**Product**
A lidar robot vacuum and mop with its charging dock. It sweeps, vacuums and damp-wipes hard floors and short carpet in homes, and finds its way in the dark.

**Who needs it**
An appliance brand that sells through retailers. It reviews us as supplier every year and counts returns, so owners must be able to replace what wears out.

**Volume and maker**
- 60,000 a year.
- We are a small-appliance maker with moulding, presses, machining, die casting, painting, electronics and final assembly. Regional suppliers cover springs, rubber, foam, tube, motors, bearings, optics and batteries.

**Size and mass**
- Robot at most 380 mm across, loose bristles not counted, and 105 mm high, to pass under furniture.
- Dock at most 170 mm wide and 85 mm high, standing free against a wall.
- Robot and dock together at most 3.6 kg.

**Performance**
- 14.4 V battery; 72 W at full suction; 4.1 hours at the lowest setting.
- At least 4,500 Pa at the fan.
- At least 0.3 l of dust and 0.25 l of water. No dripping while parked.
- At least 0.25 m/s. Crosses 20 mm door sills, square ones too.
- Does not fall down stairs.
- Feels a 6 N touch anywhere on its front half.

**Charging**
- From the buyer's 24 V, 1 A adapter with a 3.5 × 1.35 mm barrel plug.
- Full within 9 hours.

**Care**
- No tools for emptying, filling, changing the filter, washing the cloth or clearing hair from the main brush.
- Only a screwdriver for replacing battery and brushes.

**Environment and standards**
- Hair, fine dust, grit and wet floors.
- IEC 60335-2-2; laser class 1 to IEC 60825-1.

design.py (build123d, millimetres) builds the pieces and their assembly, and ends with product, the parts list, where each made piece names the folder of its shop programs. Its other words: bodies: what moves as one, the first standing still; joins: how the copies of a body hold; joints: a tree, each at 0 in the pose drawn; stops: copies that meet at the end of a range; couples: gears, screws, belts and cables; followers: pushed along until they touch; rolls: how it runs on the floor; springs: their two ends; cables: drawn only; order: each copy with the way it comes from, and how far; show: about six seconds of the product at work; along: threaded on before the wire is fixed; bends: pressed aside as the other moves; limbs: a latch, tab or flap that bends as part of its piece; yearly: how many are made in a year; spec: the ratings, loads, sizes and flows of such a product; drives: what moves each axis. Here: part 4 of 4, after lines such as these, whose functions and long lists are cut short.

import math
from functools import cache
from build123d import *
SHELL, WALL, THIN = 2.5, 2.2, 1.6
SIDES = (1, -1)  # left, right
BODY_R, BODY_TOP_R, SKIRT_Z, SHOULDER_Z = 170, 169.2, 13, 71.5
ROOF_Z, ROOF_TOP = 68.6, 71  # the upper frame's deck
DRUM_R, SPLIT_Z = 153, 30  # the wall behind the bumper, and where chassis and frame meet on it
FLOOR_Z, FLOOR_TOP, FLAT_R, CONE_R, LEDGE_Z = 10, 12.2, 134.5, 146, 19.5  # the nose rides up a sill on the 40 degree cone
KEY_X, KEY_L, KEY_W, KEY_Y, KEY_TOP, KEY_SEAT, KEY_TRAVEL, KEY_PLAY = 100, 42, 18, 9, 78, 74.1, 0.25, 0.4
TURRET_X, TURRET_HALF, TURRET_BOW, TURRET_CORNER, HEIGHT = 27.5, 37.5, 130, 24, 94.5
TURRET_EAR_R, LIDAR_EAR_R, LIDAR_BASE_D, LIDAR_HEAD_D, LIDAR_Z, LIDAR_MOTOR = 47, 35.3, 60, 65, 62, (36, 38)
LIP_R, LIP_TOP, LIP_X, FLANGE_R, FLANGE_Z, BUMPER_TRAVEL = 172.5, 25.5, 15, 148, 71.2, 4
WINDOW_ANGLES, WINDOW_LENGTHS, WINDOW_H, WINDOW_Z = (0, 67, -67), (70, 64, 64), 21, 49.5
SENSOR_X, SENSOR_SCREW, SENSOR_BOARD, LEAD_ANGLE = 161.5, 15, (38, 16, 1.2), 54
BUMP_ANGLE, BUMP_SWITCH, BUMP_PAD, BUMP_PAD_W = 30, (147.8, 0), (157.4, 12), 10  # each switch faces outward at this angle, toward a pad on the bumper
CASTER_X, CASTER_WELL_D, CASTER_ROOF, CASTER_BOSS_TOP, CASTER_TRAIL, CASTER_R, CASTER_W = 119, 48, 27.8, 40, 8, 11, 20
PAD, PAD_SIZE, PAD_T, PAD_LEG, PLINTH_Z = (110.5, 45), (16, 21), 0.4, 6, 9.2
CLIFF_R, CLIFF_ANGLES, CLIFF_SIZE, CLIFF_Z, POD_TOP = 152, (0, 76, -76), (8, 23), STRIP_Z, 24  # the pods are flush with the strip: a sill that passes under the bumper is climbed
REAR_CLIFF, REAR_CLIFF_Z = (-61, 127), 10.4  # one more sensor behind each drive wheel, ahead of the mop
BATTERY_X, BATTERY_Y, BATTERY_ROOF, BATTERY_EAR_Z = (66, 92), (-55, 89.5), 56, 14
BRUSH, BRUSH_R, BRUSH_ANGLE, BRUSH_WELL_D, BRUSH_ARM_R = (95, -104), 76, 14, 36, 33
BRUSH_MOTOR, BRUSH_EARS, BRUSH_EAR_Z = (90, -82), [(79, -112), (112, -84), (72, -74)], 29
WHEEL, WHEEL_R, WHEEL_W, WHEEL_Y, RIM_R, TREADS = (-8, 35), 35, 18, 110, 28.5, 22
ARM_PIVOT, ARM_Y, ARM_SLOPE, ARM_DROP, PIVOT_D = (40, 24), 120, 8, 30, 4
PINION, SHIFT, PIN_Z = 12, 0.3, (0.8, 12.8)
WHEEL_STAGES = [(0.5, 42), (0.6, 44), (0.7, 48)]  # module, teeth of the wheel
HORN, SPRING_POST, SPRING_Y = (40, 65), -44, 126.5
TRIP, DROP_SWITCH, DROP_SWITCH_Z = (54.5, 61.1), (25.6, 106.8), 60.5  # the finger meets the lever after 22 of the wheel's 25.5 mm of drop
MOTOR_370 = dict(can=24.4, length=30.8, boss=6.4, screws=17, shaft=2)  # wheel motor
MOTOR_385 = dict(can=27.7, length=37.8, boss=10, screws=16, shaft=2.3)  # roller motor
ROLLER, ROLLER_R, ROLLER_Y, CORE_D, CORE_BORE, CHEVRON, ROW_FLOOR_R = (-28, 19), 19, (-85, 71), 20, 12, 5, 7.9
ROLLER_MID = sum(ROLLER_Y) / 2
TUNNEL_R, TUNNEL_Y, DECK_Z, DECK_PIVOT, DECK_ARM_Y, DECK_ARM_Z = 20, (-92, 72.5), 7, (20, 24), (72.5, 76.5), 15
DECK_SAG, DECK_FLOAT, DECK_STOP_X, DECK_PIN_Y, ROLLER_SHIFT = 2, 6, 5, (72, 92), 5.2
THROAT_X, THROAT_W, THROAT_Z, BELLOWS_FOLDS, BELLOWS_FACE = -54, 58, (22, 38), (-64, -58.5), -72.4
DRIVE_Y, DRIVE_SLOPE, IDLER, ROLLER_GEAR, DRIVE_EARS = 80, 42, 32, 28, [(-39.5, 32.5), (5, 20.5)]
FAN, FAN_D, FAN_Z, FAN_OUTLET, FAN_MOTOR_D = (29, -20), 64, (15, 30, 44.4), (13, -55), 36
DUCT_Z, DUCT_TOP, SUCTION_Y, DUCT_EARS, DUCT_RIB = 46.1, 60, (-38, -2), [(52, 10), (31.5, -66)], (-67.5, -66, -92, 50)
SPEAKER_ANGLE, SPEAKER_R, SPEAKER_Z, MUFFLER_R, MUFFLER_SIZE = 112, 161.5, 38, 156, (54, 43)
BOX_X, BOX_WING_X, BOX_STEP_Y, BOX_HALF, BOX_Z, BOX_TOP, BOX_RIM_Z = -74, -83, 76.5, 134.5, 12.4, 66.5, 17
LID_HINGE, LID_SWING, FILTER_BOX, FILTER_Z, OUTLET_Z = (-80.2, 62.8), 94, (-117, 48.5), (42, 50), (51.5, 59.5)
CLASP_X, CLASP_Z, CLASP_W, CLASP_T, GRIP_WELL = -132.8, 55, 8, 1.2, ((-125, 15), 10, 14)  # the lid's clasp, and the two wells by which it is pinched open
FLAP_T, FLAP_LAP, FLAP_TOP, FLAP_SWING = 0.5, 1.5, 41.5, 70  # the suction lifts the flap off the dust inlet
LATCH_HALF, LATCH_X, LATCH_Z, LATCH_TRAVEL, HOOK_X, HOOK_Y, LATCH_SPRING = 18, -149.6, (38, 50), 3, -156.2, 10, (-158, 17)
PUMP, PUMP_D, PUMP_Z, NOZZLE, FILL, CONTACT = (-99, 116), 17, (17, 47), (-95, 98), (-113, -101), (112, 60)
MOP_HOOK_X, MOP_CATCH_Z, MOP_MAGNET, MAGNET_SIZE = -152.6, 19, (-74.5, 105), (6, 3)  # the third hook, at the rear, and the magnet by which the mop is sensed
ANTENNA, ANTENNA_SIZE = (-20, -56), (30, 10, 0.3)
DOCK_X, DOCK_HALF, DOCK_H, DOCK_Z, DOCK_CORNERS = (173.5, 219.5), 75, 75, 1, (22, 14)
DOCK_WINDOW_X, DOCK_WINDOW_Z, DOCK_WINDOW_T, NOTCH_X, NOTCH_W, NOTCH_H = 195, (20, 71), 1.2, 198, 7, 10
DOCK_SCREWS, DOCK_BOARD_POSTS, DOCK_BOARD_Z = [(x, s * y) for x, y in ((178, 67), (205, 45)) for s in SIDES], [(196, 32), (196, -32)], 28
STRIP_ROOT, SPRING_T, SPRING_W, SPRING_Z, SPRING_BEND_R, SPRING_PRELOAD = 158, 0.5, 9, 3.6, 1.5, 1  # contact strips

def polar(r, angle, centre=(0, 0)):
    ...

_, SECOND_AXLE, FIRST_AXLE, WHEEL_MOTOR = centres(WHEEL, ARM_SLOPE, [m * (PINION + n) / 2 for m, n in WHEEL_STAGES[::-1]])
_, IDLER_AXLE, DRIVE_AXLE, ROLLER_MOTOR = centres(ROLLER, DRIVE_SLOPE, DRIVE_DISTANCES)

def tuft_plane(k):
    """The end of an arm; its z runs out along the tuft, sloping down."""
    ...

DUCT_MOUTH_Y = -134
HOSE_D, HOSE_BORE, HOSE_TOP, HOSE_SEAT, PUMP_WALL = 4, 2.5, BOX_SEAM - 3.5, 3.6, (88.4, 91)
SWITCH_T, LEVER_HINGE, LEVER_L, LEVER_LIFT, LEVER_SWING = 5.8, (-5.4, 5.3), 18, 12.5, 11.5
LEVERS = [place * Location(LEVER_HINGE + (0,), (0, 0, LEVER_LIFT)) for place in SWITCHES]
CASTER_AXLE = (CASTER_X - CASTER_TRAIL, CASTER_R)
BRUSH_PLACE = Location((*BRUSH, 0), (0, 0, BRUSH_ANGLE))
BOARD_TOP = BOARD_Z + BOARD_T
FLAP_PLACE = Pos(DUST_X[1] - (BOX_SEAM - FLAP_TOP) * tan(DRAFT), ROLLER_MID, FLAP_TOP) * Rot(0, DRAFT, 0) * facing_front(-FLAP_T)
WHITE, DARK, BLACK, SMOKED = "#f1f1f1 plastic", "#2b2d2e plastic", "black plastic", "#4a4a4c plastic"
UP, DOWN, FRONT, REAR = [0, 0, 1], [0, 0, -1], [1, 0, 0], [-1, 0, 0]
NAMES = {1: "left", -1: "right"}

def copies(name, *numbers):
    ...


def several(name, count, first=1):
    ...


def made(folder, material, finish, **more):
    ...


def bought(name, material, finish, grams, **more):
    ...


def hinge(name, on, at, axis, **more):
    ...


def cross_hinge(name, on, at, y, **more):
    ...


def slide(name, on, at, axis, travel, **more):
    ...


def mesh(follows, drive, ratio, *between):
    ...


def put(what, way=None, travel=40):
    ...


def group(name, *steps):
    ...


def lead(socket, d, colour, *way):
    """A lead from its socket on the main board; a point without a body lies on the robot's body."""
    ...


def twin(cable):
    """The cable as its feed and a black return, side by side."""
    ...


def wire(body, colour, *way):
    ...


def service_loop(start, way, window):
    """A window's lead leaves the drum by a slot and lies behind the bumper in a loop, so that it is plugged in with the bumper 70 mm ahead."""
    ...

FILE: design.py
def wheel_module(s):
    """Bodies, joints, joins and steps of the left or right drive."""
    n, k, out, inward = NAMES[s], (3 - s) // 2, [0, s, 0], [0, -s, 0]
    arm, cover, housing = (f"{n.title()} {piece}-1" for piece in ("wheel arm", "arm cover", "wheel housing"))
    one = lambda name: f"{name}-{k}"
    own = lambda name, count: several(name, count, count * (k - 1) + 1)
    y, (first, second, last) = s * WHEEL_Y, [count / PINION for _, count in WHEEL_STAGES]
    return dict(
        bodies={f"{n} arm": [arm, cover, *map(one, ("Wheel motor", "Arm pin", "Wheel bearing outer ring", "Bush")), *own("Arm screw", 3), *own("Motor screw", 2), *own("Gear pin", 2)],
                f"{n} wheel": [*map(one, ("Output gear", "Wheel", "Tyre", "Wheel screw", "Wheel bearing inner ring"))],
                f"{n} second gear": [one("Second gear")], f"{n} first gear": [one("First gear")], f"{n} rotor": [one("Wheel motor shaft"), one("Wheel pinion")]},
        joints=[hinge(f"{n} arm", "body", (ARM_PIVOT[0], y, ARM_PIVOT[1]), (0, -1, 0), range=[0, ARM_DROP], lifted=True),
                *[cross_hinge(f"{n} {name}", f"{n} arm", at, y) for name, at in (("wheel", WHEEL), ("second gear", SECOND_AXLE), ("first gear", FIRST_AXLE), ("rotor", WHEEL_MOTOR))]],
        couples=[mesh(f"{n} second gear", f"{n} wheel", last, one("Second gear"), one("Output gear")),
                 mesh(f"{n} first gear", f"{n} second gear", second, one("First gear"), one("Second gear")),
                 mesh(f"{n} rotor", f"{n} first gear", first, one("Wheel pinion"), one("First gear"))],
        joins=[[one("Wheel pinion"), one("Wheel motor shaft"), "press"], [one("Arm pin"), arm, "press"], [one("Wheel bearing outer ring"), arm, "press"],
               [one("Wheel bearing inner ring"), one("Output gear"), "press"], [one("Bush"), cover, "press"], [one("Tyre"), one("Wheel"), "overmould"],
               *[[pin, arm, "press"] for pin in own("Gear pin", 2)]],
        stops=[{"joint": f"{n} arm", "at": 0, "between": [arm, housing]}, {"joint": f"{n} arm", "at": ARM_DROP, "between": [cover, housing]}],
        springs=[{"copy": one("Wheel spring"), "from": ["body", [SPRING_POST + 1.75, s * SPRING_Y, HORN[1]]], "to": [f"{n} arm", [HORN[0] - 1.75, s * SPRING_Y, HORN[1]]]}],
        followers=[{"joint": f"{n} drop lever", "between": [f"Microswitch lever-{k + 2}", arm], "toward": -1},
                   {"joint": f"{n} bump lever", "between": [f"Microswitch lever-{k}", "Bumper-1"], "toward": -1}],
        drives=[{"joint": f"{n} wheel", "by": [one("Wheel motor"), one("Wheel motor shaft")], "rated": 0.15, "peak": 0.5, "speed": 480, "brake": False}],
        order=[group(f"{n} cover", put(cover), put(one("Bush"), inward, 10)),
               group(f"{n} wheel", put(one("Wheel")), put(one("Tyre"), out)),
               group(f"{n} drive", put(arm), put([one("Wheel bearing outer ring"), one("Wheel bearing inner ring")], inward, 25),
                     put([one("Wheel motor"), one("Wheel motor shaft")], inward, 30), put(own("Motor screw", 2), out, 20), put(one("Wheel pinion"), out, 20),
                     put(own("Gear pin", 2), out, 20), put(one("Output gear"), out, 30), put(one("First gear"), out, 20), put(one("Second gear"), out, 20),
                     put(f"@{n} cover", out, 20), put(own("Arm screw", 3), out, 15), put(one("Arm pin"), out, 50), put(f"@{n} wheel", inward, 45), put(one("Wheel screw"), inward, 30),
                     put(one("Pivot clamp"), inward, 30)),
               put(f"@{n} drive", UP, 80), put(own("Clamp screw", 2), UP, 60),
               put(housing, UP, 70), put(own("Housing screw", 3), UP, 60), put([f"Microswitch-{k + 2}", f"Microswitch lever-{k + 2}"], UP, 20), put(f"Switch screw-{k + 2}", UP, 20), put(one("Wheel spring"), UP, 20)],
        cables=[lead(f"{n} wheel", 3, "yellow", *([(62, 70, 62), (59, 68, 50)] if s > 0 else [(61, -36, 63), (57, -50, 58), (58, -66, 48)]),
                     (57, s * 71, 35), (47, s * 71, 33), (f"{n} arm", 36, s * 72, 38), (f"{n} arm", 37, s * 76, 44), (f"{n} arm", WHEEL_MOTOR[0], s * (ARM_Y - 37.6), WHEEL_MOTOR[1])),  # a loop for the arm's swing
                lead(f"{n} drop", 1.6, "green", *([(64, 88, 63)] if s > 0 else [(64, -54, 64), (62, -80, 63)]), (48, s * 94, 64), (24, s * 95, 66), (19.5, s * 100, 66),
                     (DROP_SWITCH[0] - 5.1, s * DROP_SWITCH[1], DROP_SWITCH_Z + SWITCH_T / 2)),
                lead(f"{n} bump", 1.6, "green", *([(124, 77, 60), (119, 75, 48)] if s > 0 else [(139, -42, 60), (135, -39, 50), (121, -58, 42)]), (118, s * 72, 36), (*polar(BUMP_SWITCH[0] - 5.1, s * BUMP_ANGLE), SPLIT_Z + SWITCH_T / 2)),
                lead(f"{n} cliff", 2, "white", *([(88, 108, 64)] if s > 0 else [(104, -80, 64), (84, -110, 65)]), (60, s * 128, 64), (46, s * 139, 61), (38, s * 142, 50), (36, s * 142.5, 36),
                     (*polar(CLIFF_R - 1.5, s * CLIFF_ANGLES[1]), POD_TOP + 3.1)),
                lead(f"{n} rear cliff", 2, "white", *([(63, 62, 64), (53, 69, 65.5), (42, 79, 66.5), (5, 80, 66.8), (-30, 80, 61), (-60, 96, 55), (-64, 110, 34)] if s > 0 else
                     [(62, -25, 63), (52, -46, 62), (54, -61, 62), (46, -76, 64), (20, -82, 64), (-25, -86, 61), (-44, -93, 46), (-56, -97, 36), (-64, -111, 30)]),
                     (REAR_CLIFF[0] - 1.5, s * REAR_CLIFF[1], REAR_CLIFF_Z + POD_TOP - CLIFF_Z + 3.1)),
                lead(f"{n} window", 2, "red", *([(116, 91, 61)] if s > 0 else [(128, -66, 63), (112, -90, 60)]), (*polar(143, s * 50), 54), (*polar(DRUM_R - 1, s * LEAD_ANGLE), 52),
                     *service_loop(s * LEAD_ANGLE, -s, s * WINDOW_ANGLES[1]))])


MODULES = [wheel_module(s) for s in SIDES]
of_wheels = lambda key: [item for module in MODULES for item in module[key]]
LEVER_NAMES = ["left bump lever", "right bump lever", "left drop lever", "right drop lever"]
motor_threads = lambda size: [{"male": False, "d": 2.5, "pitch": 0.45, "from": [0, s * size["screws"] / 2, 0], "to": [0, s * size["screws"] / 2, -3]} for s in SIDES]
WHEEL_MOTOR_NAME, ROLLER_MOTOR_NAME = "brushed DC motor 370 with D shaft, 12 V 6 W, 6000 rpm, with Hall encoder", "brushed DC motor RS-385 with short D shaft, 12 V 12 W, 9500 rpm"
LIDAR_NAME, FAN_NAME = "360 degree triangulation lidar 5 V 2 W, class 1, with belt drive motor", "brushless suction motor with centrifugal fan and driver, 14.4 V 50 W, 5000 Pa at 30000 rpm"
GEARMOTOR_NAME, SWITCH_NAME = "side brush gear motor 12 V 2 W, 50:1, 160 rpm", "microswitch 12.8 x 6.5 x 5.8 with 18 mm lever, 30 V 1 A"
TACT_NAME, TAPE_NAME, EDGE_TAPE_NAME = "tactile switch 6 x 6 x 9.5, surface mount, 1.6 N", "hook and loop tape 18 mm", "hook and loop tape 12 mm"
UNDOCK, CLASP_BEND = 260, 6
WINDOWS = ["Nose window-1", *several("Flank window", 2)]
DOCK = [*[f"Dock {n}-1" for n in ("body", "window", "cap", "base", "board", "socket")], "Beam divider-1", *several("Dock screw", 4), *several("Dock contact strip", 2), *several("Dock board screw", 2), *several("Dock foot", 4)]

product = {
    "name": "Lidar robot vacuum and mop with charging dock",
    "yearly": 60000,
    "pieces": {
        "Chassis": made("chassis", "ABS", DARK), "Upper frame": made("upper_frame", "ABS", WHITE), "Top cover": made("top_cover", "PC-ABS", WHITE),
        "Key cap": made("key_cap", "PC", "#c4c4c4 plastic"), "Turret cage": made("turret_cage", "PC-ABS", WHITE), "Turret insert": made("turret_insert", "ABS", "#909092 paint"),
        "Bumper": made("bumper", "PC-ABS", WHITE), "Bumper strip": made("bumper_strip", "ABS", DARK),
        "Nose window": made("nose_window", "PC", "#1c1c1e plastic"), "Flank window": made("flank_window", "PC", "#1c1c1e plastic"),  # dyed to pass infrared
        "Bumper leaf spring": made("bumper_leaves", "stainless spring steel 301", "stainless steel", flexible=True),
        "Sensor board": made("sensor_board", "FR4", "green"), "Sensor hood": made("sensor_hood", "TPE", "black rubber"), "Main board": made("main_board", "FR4", "green"),
        "Charging pad": made("charging_pad", "brass C260", "nickel"), "Battery cover": made("battery_cover", "ABS", DARK),
        "Caster fork": made("caster_fork", "acetal (POM)", BLACK), "Caster roller": made("caster_roller", "PA6", DARK), "Caster stem": made("caster_stem", "cold-heading steel C10C", "zinc steel"),
        **{f"{n.title()} {piece}": made(f"{n}_{piece.replace(' ', '_')}", material, BLACK) for n in NAMES.values()
           for piece, material in (("wheel housing", "ABS"), ("wheel arm", "PA6-GF30"), ("arm cover", "PA6-GF30"))},
        "Wheel pinion": made("wheel_pinion", "PA6", "ivory plastic"), "Roller pinion": made("roller_pinion", "PA6", "ivory plastic"), "First gear": made("first_gear", "acetal (POM)", "white plastic"),
        "Second gear": made("second_gear", "PA6", "ivory plastic"), "Output gear": made("output_gear", "acetal (POM)", "white plastic"),
        "Wheel": made("wheel", "ABS", DARK), "Tyre": made("tyre", "TPE", "black rubber"),
        "Wheel spring": made("wheel_spring", "stainless steel 304", "stainless steel"), "Pivot clamp": made("pivot_clamp", "galvanised steel DX51D", "zinc steel"),
        "Brush deck": made("brush_deck", "ABS", BLACK), "Drive case": made("drive_case", "PA6-GF30", BLACK), "Drive cover": made("drive_cover", "PA6-GF30", BLACK),
        "Idler gear": made("idler_gear", "PA6", "ivory plastic"), "Roller gear": made("roller_gear", "acetal (POM)", "white plastic"),
        "Roller core": made("roller_core", "ABS", DARK), "Drive cap": made("drive_cap", "PA6", DARK), "Idle cap": made("idle_cap", "PA6", DARK),
        "Roller blade": made("roller_blade", "TPE", "dark grey rubber"), "Bearing block": made("bearing_block", "ABS", DARK),
        "Brush guard": made("brush_guard", "ABS", DARK), "Scraper": made("scraper", "rubber EPDM", "black rubber"), "Bellows": made("bellows", "silicone", "black rubber", flexible=True),
        "Side brush": made("side_brush", "PA6", BLACK), "Fan cup": made("fan_cup", "silicone", "black rubber"),
        "Air duct": made("air_duct", "ABS", BLACK), "Duct lid": made("duct_lid", "ABS", BLACK),
        **{name: made(name.lower().replace(" ", "_"), "foam", "dark grey foam") for name in ("Fan gasket", "Spout gasket", "Port gasket", "Inlet gasket", "Lid seal", "Muffler")},
        "Box": made("box", "ABS", SMOKED), "Tank top": made("tank_top", "ABS", SMOKED), "Dust lid": made("dust_lid", "ABS", SMOKED),
        "Inlet flap": made("inlet_flap", "rubber EPDM", "black rubber"), "Fill plug": made("fill_plug", "silicone", "dark grey rubber"), "Box release": made("box_release", "acetal (POM)", "#161616 plastic"),
        "Release spring": made("release_spring", "stainless steel 304", "stainless steel"), "Mop plate": made("mop_plate", "ABS", SMOKED),
        "Dock body": made("dock_body", "ABS", WHITE, set=True), "Dock window": made("dock_window", "PC", "#1c1c1e plastic"), "Dock cap": made("dock_cap", "ABS", "#e8e6e6 plastic"),
        "Dock base": made("dock_base", "ABS", WHITE), "Dock board": made("dock_board", "FR4", "green"), "Beam divider": made("beam_divider", "ABS", BLACK),
        "Dock contact strip": made("dock_contact", "phosphor bronze", "nickel", flexible=True),
        **{f"{name} screw": {"bought": "TAPPING 2.9x9.5"} for name in ("Frame", "Battery", "Board", "Wheel", "Side brush", "Duct", "Dock board", "Housing", "Drive case", "Gearmotor", "Leaf", "Clamp")},
        **{f"{name} screw": {"bought": "TAPPING 2.2x6.5"} for name in ("Turret", "Lidar", "Strip", "Arm", "Drive cover", "Dock", "Sensor")},
        "Switch screw": {"bought": "TAPPING 1.8x10"}, "Motor screw": {"bought": "ISO7045 M2.5x4"},  # motor screws go in with thread lock
        "Arm pin": {"bought": "ISO2338 4x45"}, "Deck pin": {"bought": "ISO2338 4x20"}, "Gear pin": {"bought": "ISO2338 2x12"},
        "Caster axle": {"bought": "ISO2338 3x35"}, "Lid pin": bought("stainless grooved pin 2 x 12, grooved over its middle third", "stainless steel 304", "stainless steel", 0.3), "Caster clip": {"bought": "DIN6799 3.2"}, "Dock foot": {"bought": "FOOT 8x1"},
        "Wheel bearing outer ring": {"bought": "BEARING 688"}, "Wheel bearing inner ring": {"bought": "BEARING 688"},
        "Bush": bought("sintered bronze bush 4 x 8 x 4", "sintered bronze", "bronze", 1), "Drive bush": bought("sintered bronze bush 6 x 10 x 6", "sintered bronze", "bronze", 2),
        "Wheel motor": bought(WHEEL_MOTOR_NAME, "steel", "zinc steel", 56, threads=motor_threads(MOTOR_370)), "Wheel motor shaft": bought(WHEEL_MOTOR_NAME, "steel", "steel", 0.25),
        "Roller motor": bought(ROLLER_MOTOR_NAME, "steel", "zinc steel", 75, threads=motor_threads(MOTOR_385)), "Roller motor shaft": bought(ROLLER_MOTOR_NAME, "steel", "steel", 0.4),
        "Side gearmotor": bought(GEARMOTOR_NAME, "ABS", BLACK, 55), "Side gearmotor shaft": bought(GEARMOTOR_NAME, "acetal (POM)", "white plastic", 1),
        "Lidar base": bought(LIDAR_NAME, "PC-ABS", BLACK, 110), "Lidar head": bought(LIDAR_NAME, "PC-ABS", "#141414 plastic", 60),
        "Fan": bought(FAN_NAME, "PC-ABS", BLACK, 140), "Fan impeller": bought(FAN_NAME, "PA6-GF30", "grey plastic", 15),
        "Microswitch": bought(SWITCH_NAME, "pbt", BLACK, 0.5), "Microswitch lever": bought(SWITCH_NAME, "stainless steel 301", "stainless steel", 0.1),
        "Key switch": bought(TACT_NAME, "pa6", BLACK, 0.25), "Key switch button": bought(TACT_NAME, "pom", "grey plastic", 0.09),
        "Cliff sensor": bought("infrared cliff sensor module 3.3 V", "PC", "#141414 plastic", 3),
        "Speaker": bought("mylar speaker 28 mm, 8 ohm, 1 W", "steel", "zinc steel", 6),
        "Battery": bought("lithium-ion battery pack 14.4 V 4700 mAh, 4 x 21700, with protection board, thermistor and plug lead", "steel", "blue plastic", 310),
        "Bristle row": bought("nylon strip brush, 0.15 filament", "PA6", "#3a3a3a plastic", 2), "Bristle tuft": bought("nylon bristle tuft, 0.2 filament", "PA6", BLACK, 0.4, flexible=True),
        "Filter": bought("pleated H11 filter cartridge with mesh and foam pre-filter, in a TPE frame", "TPE", "white", 14), "Pump": bought("micro diaphragm water pump 5 V 1.5 W", "PP", "ivory plastic", 16),
        **{f"{name} hose": bought("silicone hose 2.5 x 4", "silicone", "clear", grams, tube=HOSE_D) for name, grams in (("Intake", 1), ("Outlet", 0.4), ("Nozzle", 0.1))},
        "Check valve": bought("spring-loaded anti-siphon check valve for 2.5 mm hose, opens at 7 kPa", "PP", "ivory plastic", 0.7),
        "Mop magnet": {"bought": "MAGNET 6x3"}, "Mop sensor": bought("Hall switch module 5 V, open drain, 4 mT", "FR4", "green", 0.3),
        "Antenna": bought("self-adhesive flex antenna 2.4 GHz with U.FL lead", "PET", "black", 0.2),
        "Pump contact pins": bought("spring-loaded connector, 2 pins, 1 A", "PA6", BLACK, 1), "Pump contact pads": bought("target connector for spring pins, 2 pads, 1 A", "PA6", BLACK, 1),
        "Hook tape": bought(TAPE_NAME, "PA6", "black", 1), "Loop tape": bought(TAPE_NAME, "fabric", "white", 1),
        "Edge hook tape": bought(EDGE_TAPE_NAME, "PA6", "black", 1.4), "Edge loop tape": bought(EDGE_TAPE_NAME, "fabric", "white", 1.4),
        "Mop cloth": bought("microfibre mop cloth", "fabric", "#5585cc fabric", 20),
        "Dock socket": bought("DC barrel socket 3.5 x 1.35, 24 V 1 A", "PA6", BLACK, 1)},
    "bodies": {
        "body": ["Chassis-1"], **MODULES[0]["bodies"], **MODULES[1]["bodies"],
        "caster": ["Caster fork-1", "Caster stem-1", "Caster clip-1", "Caster axle-1"], "caster roller": ["Caster roller-1"],
        "deck": ["Brush deck-1", "Drive case-1", "Drive cover-1", "Roller motor-1", "Drive bush-1", "Bush-3", "Bush-4", "Bearing block-1", "Brush guard-1", "Scraper-1",
                 *several("Deck pin", 2), *several("Drive case screw", 2), *several("Drive cover screw", 3), *copies("Motor screw", 5, 6), *copies("Gear pin", 5, 6)],
        "roller": ["Roller gear-1", "Roller core-1", "Drive cap-1", "Idle cap-1", *several("Roller blade", 2), *several("Bristle row", 2)],
        "roller idler": ["Idler gear-1"], "roller first gear": ["First gear-3"], "roller rotor": ["Roller motor shaft-1", "Roller pinion-1"],
        "side brush": ["Side gearmotor shaft-1", "Side brush-1", "Side brush screw-1", *several("Bristle tuft", 3)],
        "lidar": ["Lidar head-1"], "fan": ["Fan impeller-1"], "keys": ["Key cap-1", *several("Key switch button", 2)],
        "bumper": ["Bumper-1", "Bumper strip-1", *WINDOWS, *several("Sensor board", 3), *several("Sensor hood", 6), *several("Sensor screw", 6), *several("Strip screw", 8)],
        **{name: [f"Microswitch lever-{k}"] for k, name in enumerate(LEVER_NAMES, 1)},
        "box": [*[f"{name}-1" for name in ("Box", "Tank top", "Fill plug", "Lid seal", "Inlet gasket", "Inlet flap", "Pump", "Intake hose", "Outlet hose", "Check valve", "Nozzle hose",
                                           "Pump contact pads", "Release spring", "Mop plate", "Mop magnet", "Hook tape", "Loop tape", "Edge hook tape", "Edge loop tape", "Mop cloth")]],
        "dust lid": ["Dust lid-1", "Filter-1", "Port gasket-1", *several("Lid pin", 2)], "release": ["Box release-1"], "dock": DOCK},
    "joins": [
        *of_wheels("joins"), ["Top cover-1", "Upper frame-1", "snap"], ["Turret insert-1", "Turret cage-1", "glue"],
        *[[c, "Bumper-1", "glue"] for c in WINDOWS], *[[c, "Main board-1", "solder"] for c in several("Key switch", 2)],
        ["Antenna-1", "Duct lid-1", "glue"], ["Fan cup-1", "Chassis-1", "press"], ["Fan-1", "Fan cup-1", "press"], *[[c, "Chassis-1", "glue"] for c in ("Speaker-1", "Pump contact pins-1", "Mop sensor-1", "Muffler-1", *copies("Cliff sensor", 4, 5))],
        *[[c, "Chassis-1", "snap"] for c in several("Charging pad", 2)],  # their barbs are stiff, and the plastic gives
        ["Caster stem-1", "Caster fork-1", "press"], ["Caster axle-1", "Caster fork-1", "snap"],
        *[[c, "Brush deck-1", "press"] for c in several("Deck pin", 2)], *[[c, "Drive case-1", "press"] for c in copies("Gear pin", 5, 6) + ["Drive bush-1"]],
        ["Roller pinion-1", "Roller motor shaft-1", "press"], ["Bush-3", "Bearing block-1", "press"], ["Bush-4", "Drive cover-1", "press"], ["Brush guard-1", "Brush deck-1", "snap"], ["Scraper-1", "Brush guard-1", "glue"],
        *[[c, "Roller core-1", how] for cs, how in ((["Drive cap-1", "Idle cap-1"], "press"), (several("Roller blade", 2), "overmould"), (several("Bristle row", 2), "glue")) for c in cs],
        *[[c, "Side brush-1", "press"] for c in several("Bristle tuft", 3)],  # the tufting machine also shoots a wire anchor into each hole
        ["Duct lid-1", "Air duct-1", "weld"], ["Tank top-1", "Box-1", "weld"],  # by ultrasound
        ["Fan gasket-1", "Air duct-1", "glue"], ["Spout gasket-1", "Air duct-1", "glue"], ["Inlet gasket-1", "Box-1", "glue"], ["Inlet flap-1", "Box-1", "glue"],
        ["Fill plug-1", "Tank top-1", "snap"], ["Lid seal-1", "Tank top-1", "glue"], ["Port gasket-1", "Dust lid-1", "glue"],
        ["Filter-1", "Dust lid-1", "press"], *[[c, "Dust lid-1", "press"] for c in several("Lid pin", 2)], ["Pump contact pads-1", "Box-1", "glue"],
        ["Intake hose-1", "Pump-1", "press"], ["Outlet hose-1", "Pump-1", "press"], ["Outlet hose-1", "Check valve-1", "press"],
        ["Nozzle hose-1", "Check valve-1", "press"], ["Nozzle hose-1", "Box-1", "press"], ["Mop magnet-1", "Mop plate-1", "glue"],
        ["Mop plate-1", "Box-1", "snap"], *[[c, "Mop plate-1", "glue"] for c in ("Hook tape-1", "Edge hook tape-1")],
        *[[c, "Mop cloth-1", "sew"] for c in ("Loop tape-1", "Edge loop tape-1")],
        ["Dock window-1", "Dock body-1", "glue"], ["Dock cap-1", "Dock body-1", "glue"], ["Dock socket-1", "Dock base-1", "glue"],
        *[[c, "Dock base-1", "glue"] for c in several("Dock foot", 4)], *[["Dock body-1", c, "stake"] for c in several("Dock contact strip", 2)]],
    "joints": [
        *of_wheels("joints"), hinge("caster", "body", (CASTER_X, 0, CASTER_ROOF), UP), cross_hinge("caster roller", "caster", CASTER_AXLE, 0),
        cross_hinge("deck", "body", DECK_PIVOT, 0, range=[-DECK_SAG, DECK_FLOAT], lifted=True),  # its weight keeps the roller on the floor
        cross_hinge("roller", "deck", ROLLER, ROLLER_MID),
        *[cross_hinge(name, "deck", at, DRIVE_Y) for name, at in (("roller idler", IDLER_AXLE), ("roller first gear", DRIVE_AXLE), ("roller rotor", ROLLER_MOTOR))],
        hinge("side brush", "body", (*BRUSH, LEDGE_Z), UP), hinge("lidar", "body", (TURRET_X, 0, ROOF_TOP), UP), hinge("fan", "body", (*FAN, FAN_Z[1]), UP),
        slide("keys", "body", (KEY_X, 0, KEY_TOP), DOWN, KEY_TRAVEL),
        slide("bumper", "body", (BODY_R, 0, WINDOW_Z), REAR, BUMPER_TRAVEL),
        *[hinge(name, "body", lever.position, -Plane(lever).z_dir, range=[0, LEVER_SWING]) for name, lever in zip(LEVER_NAMES, LEVERS)],
        slide("box", "body", (BOX_X, 0, BOX_Z), REAR, 110, comes_out=True, after={"release": LATCH_TRAVEL}),
        slide("dock", "body", (DOCK_X[0], 0, DOCK_Z), FRONT, UNDOCK, loose=True),  # it stands free against a wall and the robot backs off it
        slide("release", "box", (LATCH_SPRING[0], 0, LATCH_Z[1]), DOWN, LATCH_TRAVEL),
        cross_hinge("dust lid", "box", LID_HINGE, 0, range=[0, LID_SWING], holds_by=["Dust lid-1", "Tank top-1"], after={"release": LATCH_TRAVEL, "box": 110, "lid clasp": CLASP_BEND})],
    "limbs": [
        {"name": "lid clasp", "of": "Dust lid-1", "box": [[CLASP_X - 1, -CLASP_W / 2 - 0.5, CLASP_Z - 4], [CLASP_X + 2, CLASP_W / 2 + 0.5, BOX_TOP - 2]],
         "at": [CLASP_X + CLASP_T / 2, 0, BOX_TOP - 2], "axis": [0, -1, 0], "range": [0, CLASP_BEND]},
        {"name": "inlet flap", "of": "Inlet flap-1", "box": [[-THROAT_W, -FLAP_TOP, -1], [THROAT_W, THROAT_Z[1] - FLAP_TOP, 1]],
         "at": list((FLAP_PLACE * Pos(0, THROAT_Z[1] - FLAP_TOP)).position), "axis": [0, 1, 0], "range": [0, FLAP_SWING]}],
    "stops": [
        *of_wheels("stops"), {"joint": "deck", "at": -DECK_SAG, "between": ["Brush deck-1", "Chassis-1"]}, {"joint": "deck", "at": DECK_FLOAT, "between": ["Brush deck-1", "Air duct-1"]},
        {"joint": "bumper", "at": 0, "between": ["Bumper strip-1", "Chassis-1"]}, {"joint": "bumper", "at": BUMPER_TRAVEL, "between": ["Bumper-1", "Chassis-1"]},
        {"joint": "release", "at": 0, "between": ["Box release-1", "Tank top-1"]}, {"joint": "release", "at": LATCH_TRAVEL, "between": ["Box release-1", "Box-1"]},
        {"joint": "dust lid", "at": LID_SWING, "between": ["Dust lid-1", "Tank top-1"]}],
    "couples": [
        *of_wheels("couples"), mesh("roller idler", "roller", ROLLER_GEAR / IDLER, "Idler gear-1", "Roller gear-1"),
        mesh("roller first gear", "roller idler", IDLER / PINION, "First gear-3", "Idler gear-1"),
        mesh("roller rotor", "roller first gear", WHEEL_STAGES[0][1] / PINION, "Roller pinion-1", "First gear-3")],
    "followers": of_wheels("followers"),
    "springs": [*of_wheels("springs"), {"copy": "Release spring-1", "from": ["box", [LATCH_SPRING[0], 0, LATCH_SPRING[1]]], "to": ["release", [LATCH_SPRING[0], 0, LATCH_Z[0]]]}],
    "bends": [["Bumper leaf spring-1", "Bumper-1"], ["Bellows-1", "Brush deck-1"],
              *[[f"Dock contact strip-{k}", other] for k in (1, 2) for other in (f"Charging pad-{k}", "Chassis-1")]],
    "drives": [
        *of_wheels("drives"), {"joint": "roller", "by": ["Roller motor-1", "Roller motor shaft-1"], "rated": 0.06, "peak": 0.3, "speed": 6000, "brake": False},
        {"joint": "side brush", "by": ["Side gearmotor-1", "Side gearmotor shaft-1"], "rated": 0.03, "peak": 0.1, "speed": 960, "brake": False},
        {"joint": "lidar", "by": ["Lidar base-1", "Lidar head-1"], "rated": 0.004, "peak": 0.01, "speed": 1980, "brake": False},
        {"joint": "fan", "by": ["Fan-1", "Fan impeller-1"], "rated": 0.012, "peak": 0.02, "speed": 180000, "brake": False}],
    "rolls": {"along": FRONT, "wheels": [["left wheel", "Tyre-1"], ["right wheel", "Tyre-2"], ["caster roller", "Caster roller-1"]]},

    # Rails: VBAT 14.4 V 7 A from the battery through a fuse and the main switch, a MOSFET that the power key turns on and the controller holds;
    # off, the pack feeds only the charger's 15 uA and its divider. 5 V 2 A from a step-down converter, fed from VBAT or from the pads, so that
    # a flat robot wakes on its dock; 3.3 V 0.8 A from a regulator; 24 V 1 A from a plug-in adapter (not drawn) through the dock's fuse, switch
    # and strips and the pads to an LT3652HV, which charges the pack with 0.7 A to 16.8 V by itself.
    # The sockets of the main board, and what drives or reads them: wheels: a DRV8870 bridge each, limited to 1 A, and the encoder's two lines;
    # roller: a DRV8874, limited to 4 A, on two pins a pole; side brush: VBAT, pulsed to 12 V by a low-side MOSFET, with a shunt that finds a jam;
    # pump: 5 V and a low-side MOSFET, whose drain tells that the box is in, and the mop's Hall switch; fan: VBAT, speed and tacho lines;
    # lidar: 5 V, motor line, and serial data to the mapping processor; cliff sensors, window boards, bump and drop switches: inputs of the
    # controller; speaker: PAM8302A. There is no stop button: the keys and the drop switches stop the drives.
    "cables": [core for cable in [
        *of_wheels("cables"),
        # the battery's loop follows the pack out of its bay, where an in-line plug parts it; that plug is not drawn
        lead("battery", 3, "red", (62, 51.5, 61), (54, 52, 54), (50, 53, 32), (55, 54, 24), (60, 54, 32), (61, 54, 45), (BATTERY_X[0] + 1.4, 54, 48)),
        lead("roller", 2.4, "red", (60, 17, 61), (55, 19, 50), (44, 20, 42), (20, 22, 41), ("deck", 7, 28, 47), ("deck", ROLLER_MOTOR[0], DRIVE_Y - 40, ROLLER_MOTOR[1])),
        lead("lidar", 2.4, "red", (63, 4, 62), (57, 6, 56), (45, 10, 54), (24, 14, 53), (16, 10, 56), (20, 6, LIDAR_Z - 0.1)),  # long enough to lift the lidar out
        lead("fan", 2.8, "blue", (62, -9, 62), (59, -2, 54), (59, 0, 36), (55, -3, 26), (*polar(FAN_MOTOR_D / 2, 30, FAN), 26)),
        lead("side brush", 2, "red", (93, -77, 62), (91, -81, 56), (*BRUSH_MOTOR, LEDGE_Z + WALL + 28.2)),
        lead("nose cliff", 2, "white", (145, -5, 60), (147, -3, 45), (148, 0, 33), (CLIFF_R - 2.5, 0, POD_TOP + 3.1)),
        lead("nose window", 2, "red", (144, 5, 61), (147, 2, 53), (DRUM_R - 1, 0, 52), *service_loop(0, 1, 0)),
        lead("speaker", 1.6, "yellow", (64, 40, 64), (54, 60, 64), (42, 73, 66), (5, 76, 66.8), (-30, 78, 65), (-58, 100, 58), (-58, 130, 48), (*polar(SPEAKER_R - 5.1, SPEAKER_ANGLE), SPEAKER_Z + 2)),
        lead("pump", 1.6, "blue", (65.5, 31, 62.5), (58, 46, 66), (51, 58, 66), (40, 70.5, 66.8), (5, 73, 66.8), (-30, 75, 66.5), (-62, 98, 62), (-70, 110, 60), (BOX_WING_X + 5.1, *CONTACT)),
        lead("pump", 1.6, "white", (65, 29, 61), (56, 44, 64), (49, 56, 64), (38, 68, 66.8), (5, 70, 66.8), (-30, 72, 66.5), (-60, 92, 56), (-66, 101, 30), (MOP_MAGNET[0] + 2, MOP_MAGNET[1] - 5, FLOOR_TOP + 1.1)),
        wire("box", "blue", (BOX_WING_X - 4.1, *CONTACT), (-89, 118, 54), (-89, 122, 44), (*polar(PUMP_D / 2 + 0.1, 45, PUMP), 32)),
        wire("dock", "red", (NOTCH_X, 14.9 - DOCK_HALF, 6), (NOTCH_X, -50, 10), (NOTCH_X, -41, 14), (NOTCH_X + 8, -36, 21), (NOTCH_X + 10, -34, DOCK_BOARD_Z))] for core in twin(cable)] + [
        wire("body", "grey", (117, -16.5, BOARD_TOP + 3.3), (110, -26, 66.5), (98, -36, 66.8), (72, -42, 67), (50, -48, 66), (15, -54, 63.5), (ANTENNA[0] + ANTENNA_SIZE[0] / 2 - 2, ANTENNA[1], DUCT_TOP + THIN + 0.9)),
        lead("charge", 1.4, "red", (130, 63, 60), (124, 61, 45), (113, 57, 25), (PAD[0], PAD[1] + 10.3, 15.8)),
        lead("charge", 1.4, "black", (131, 62, 58), (122, 52, 48), (110, 20, 45), (108, -20, 42), (109, -33, 28), (PAD[0], 10.3 - PAD[1], 15.8)),
        *[wire("dock", colour, (STRIP_ROOT + 0.1, s * PAD[1], SPRING_Z), (172, s * 43, 5.5), (183, s * 36, 12), (186, s * 33, DOCK_BOARD_Z)) for s, colour in zip(SIDES, ("red", "black"))]],
    "order": [
        put("Chassis-1"), put(several("Charging pad", 2), DOWN, 15), put(several("Cliff sensor", 5), UP, 30),
        group("caster roller", put("Caster roller-1"), put("Caster axle-1", [0, 1, 0], 45)),
        group("caster", put("Caster fork-1"), put("Caster stem-1", DOWN), put("@caster roller", DOWN, 30)),
        put("@caster", DOWN, 45), put("Caster clip-1", REAR, 10),
        put(["Side gearmotor-1", "Side gearmotor shaft-1"], UP, 70), put(several("Gearmotor screw", 3), UP, 60),
        put(["Microswitch-1", "Microswitch lever-1"], UP, 45), put(["Microswitch-2", "Microswitch lever-2"], UP, 45), put(several("Switch screw", 2), UP, 45),
        put("Bumper leaf spring-1", UP, 45), put(several("Leaf screw", 2), UP, 50), put("Speaker-1", UP, 50), put("Mop sensor-1", UP, 60), put("Pump contact pins-1", UP, 20), put("Muffler-1", UP, 60),
        group("bearing block", put("Bearing block-1"), put("Bush-3", [0, 1, 0], 10)),
        group("roller", put("Roller core-1"), put("Roller blade-1", FRONT, 15), put("Roller blade-2", REAR, 15), put("Drive cap-1", [0, 1, 0], 15), put("Idle cap-1", [0, -1, 0], 15),
              put("Bristle row-1", UP, 15), put("Bristle row-2", DOWN, 15), put("@bearing block", [0, -1, 0], 15)),
        group("drive cover", put("Drive cover-1"), put("Bush-4", [0, -1, 0], 10)),
        group("roller drive", put("Drive case-1"), put("Drive bush-1", [0, -1, 0], 15), put(["Roller motor-1", "Roller motor shaft-1"], [0, -1, 0], 20),
              *[put(c, [0, 1, 0], 30) for c in (copies("Motor screw", 5, 6), "Roller pinion-1", copies("Gear pin", 5, 6), "First gear-3", "Roller gear-1", "Idler gear-1", "@drive cover", several("Drive cover screw", 3))]),
        group("guard", put("Brush guard-1"), put("Scraper-1", DOWN, 10)),
        group("deck", put("Brush deck-1"), put("Deck pin-1", [0, 1, 0], 25), put("Deck pin-2", [0, -1, 0], 25), put("@roller drive", [0, 1, 0], 60),
              put(several("Drive case screw", 2), [0, 1, 0], 25), put("Bellows-1", REAR, 15)),
        put("@deck", UP, 80), *of_wheels("order"),
        put("Fan cup-1", UP, 60), put(["Fan-1", "Fan impeller-1"], UP, 60),
        group("duct", put("Air duct-1"), put("Duct lid-1", UP, 10), put("Antenna-1", UP, 10), put("Fan gasket-1", DOWN, 10), put("Spout gasket-1", REAR, 10)),
        put("@duct", UP), put(several("Duct screw", 2), UP),
        group("board", put("Main board-1"), put(["Key switch-1", "Key switch button-1"], UP, 15), put(["Key switch-2", "Key switch button-2"], UP, 15)),
        put("@board", UP, 20), put(several("Board screw", 5), UP, 25),
        group("lid", put("Dust lid-1"), put("Filter-1", DOWN, 15), put("Port gasket-1", FRONT, 10)),
        group("box", put("Box-1"), put("Inlet flap-1", REAR, 10),
              *[put(f"{name}-1", UP, 60) for name in ("Pump", "Intake hose", "Nozzle hose", "Check valve", "Outlet hose", "Pump contact pads", "Release spring", "Box release", "Tank top", "Lid seal", "Fill plug")],
              put("Inlet gasket-1", FRONT, 10), put("@lid", UP), put("Lid pin-1", [0, 1, 0], 15), put("Lid pin-2", [0, -1, 0], 15)),
        put("@box", REAR, 110), put("Upper frame-1", UP, 80), put(several("Frame screw", 8), DOWN),
        put(["Lidar base-1", "Lidar head-1"], UP), put(several("Lidar screw", 4), UP, 30), put("Turret cage-1", UP, 30), put(several("Turret screw", 4), UP, 35), put("Turret insert-1", UP, 10),
        put("Key cap-1", UP, 30), put("Top cover-1", UP, 35),
        *[group(f"window {k}", put(WINDOWS[k - 1]), *[put(c, [*polar(-1, a), 0], 10) for c in (several("Sensor hood", 2, 2 * k - 1), f"Sensor board-{k}", several("Sensor screw", 2, 2 * k - 1))])
          for k, a in enumerate(WINDOW_ANGLES, 1)],
        group("bumper", put("Bumper-1"), *[put(f"@window {k}", [*polar(-1, a), 0], 20) for k, a in enumerate(WINDOW_ANGLES, 1)]),
        put("@bumper", FRONT, 190), put("Bumper strip-1", DOWN, 25), put(several("Strip screw", 8), DOWN, 30),
        put("Battery-1", DOWN, 60), put("Battery cover-1", DOWN, 20), put(several("Battery screw", 4), DOWN, 30),
        group("side brush", put("Side brush-1"), *[put(f"Bristle tuft-{k + 1}", Plane(BRUSH_PLACE * tuft_plane(k).location).z_dir, 10) for k in range(3)]),
        put("@side brush", DOWN, 25), put("Side brush screw-1", DOWN, 25),
        {"put": ["@roller"], "path": [[0, -ROLLER_SHIFT, 0], [0, 0, -45]]}, put("@guard", DOWN, 25),
        group("mop", put("Mop plate-1"), put("Mop magnet-1", UP, 10), put(["Hook tape-1", "Loop tape-1"], DOWN, 10), put(["Edge hook tape-1", "Edge loop tape-1"], DOWN, 10), put("Mop cloth-1", DOWN, 20)),
        put("@mop", DOWN, 25),
        group("dock base", put("Dock base-1"), put("Dock socket-1", UP), put("Dock board-1", UP, 10), put("Beam divider-1", UP, 15), put(several("Dock board screw", 2), UP, 15), put(several("Dock foot", 4), DOWN, 10)),
        group("dock", put("Dock body-1"), put("Dock window-1", REAR, 30), put("Dock cap-1", UP, 10), put(several("Dock contact strip", 2), DOWN, 15), put("@dock base", DOWN), put(several("Dock screw", 4), DOWN, 15)),
        put("@dock", FRONT, 90)],
    "show": [
        {"move": {"keys": KEY_TRAVEL}, "seconds": 0.2}, {"move": {"keys": 0, "lidar": 360}, "seconds": 0.6},
        {"move": {"roll": -UNDOCK, "dock": UNDOCK, "lidar": 1440, "fan": 3600, "roller": 1080}, "seconds": 1.8},
        {"move": {"roll": -UNDOCK / 2, "dock": UNDOCK / 2, "lidar": 2520, "fan": 7200, "roller": 2880, "side brush": 1080, "deck": DECK_FLOAT / 2}, "seconds": 1.8, "steady": True},
        {"move": {"bumper": BUMPER_TRAVEL, "lidar": 2700, "deck": 0}, "seconds": 0.3}, {"move": {"bumper": 0, "lidar": 2880}, "seconds": 0.3},
        {"move": {"roll": 0, "dock": 0, "lidar": 3600}, "seconds": 1.2}],
    "spec": {"grams": 3250,
             "size": [None, None, HEIGHT], "volts": 14.4, "watts": 72, "run_hours": 4.1,  # watts at full suction, hours at the lowest
             "flows": [{"of": "air", "in": [THROAT_X + 2, ROLLER_MID, sum(THROAT_Z) / 2], "out": [-66, DUCT_MOUTH_Y + 2, DUCT_Z + 8], "open": {"inlet flap": FLAP_SWING}, "bore": 6}]},
}
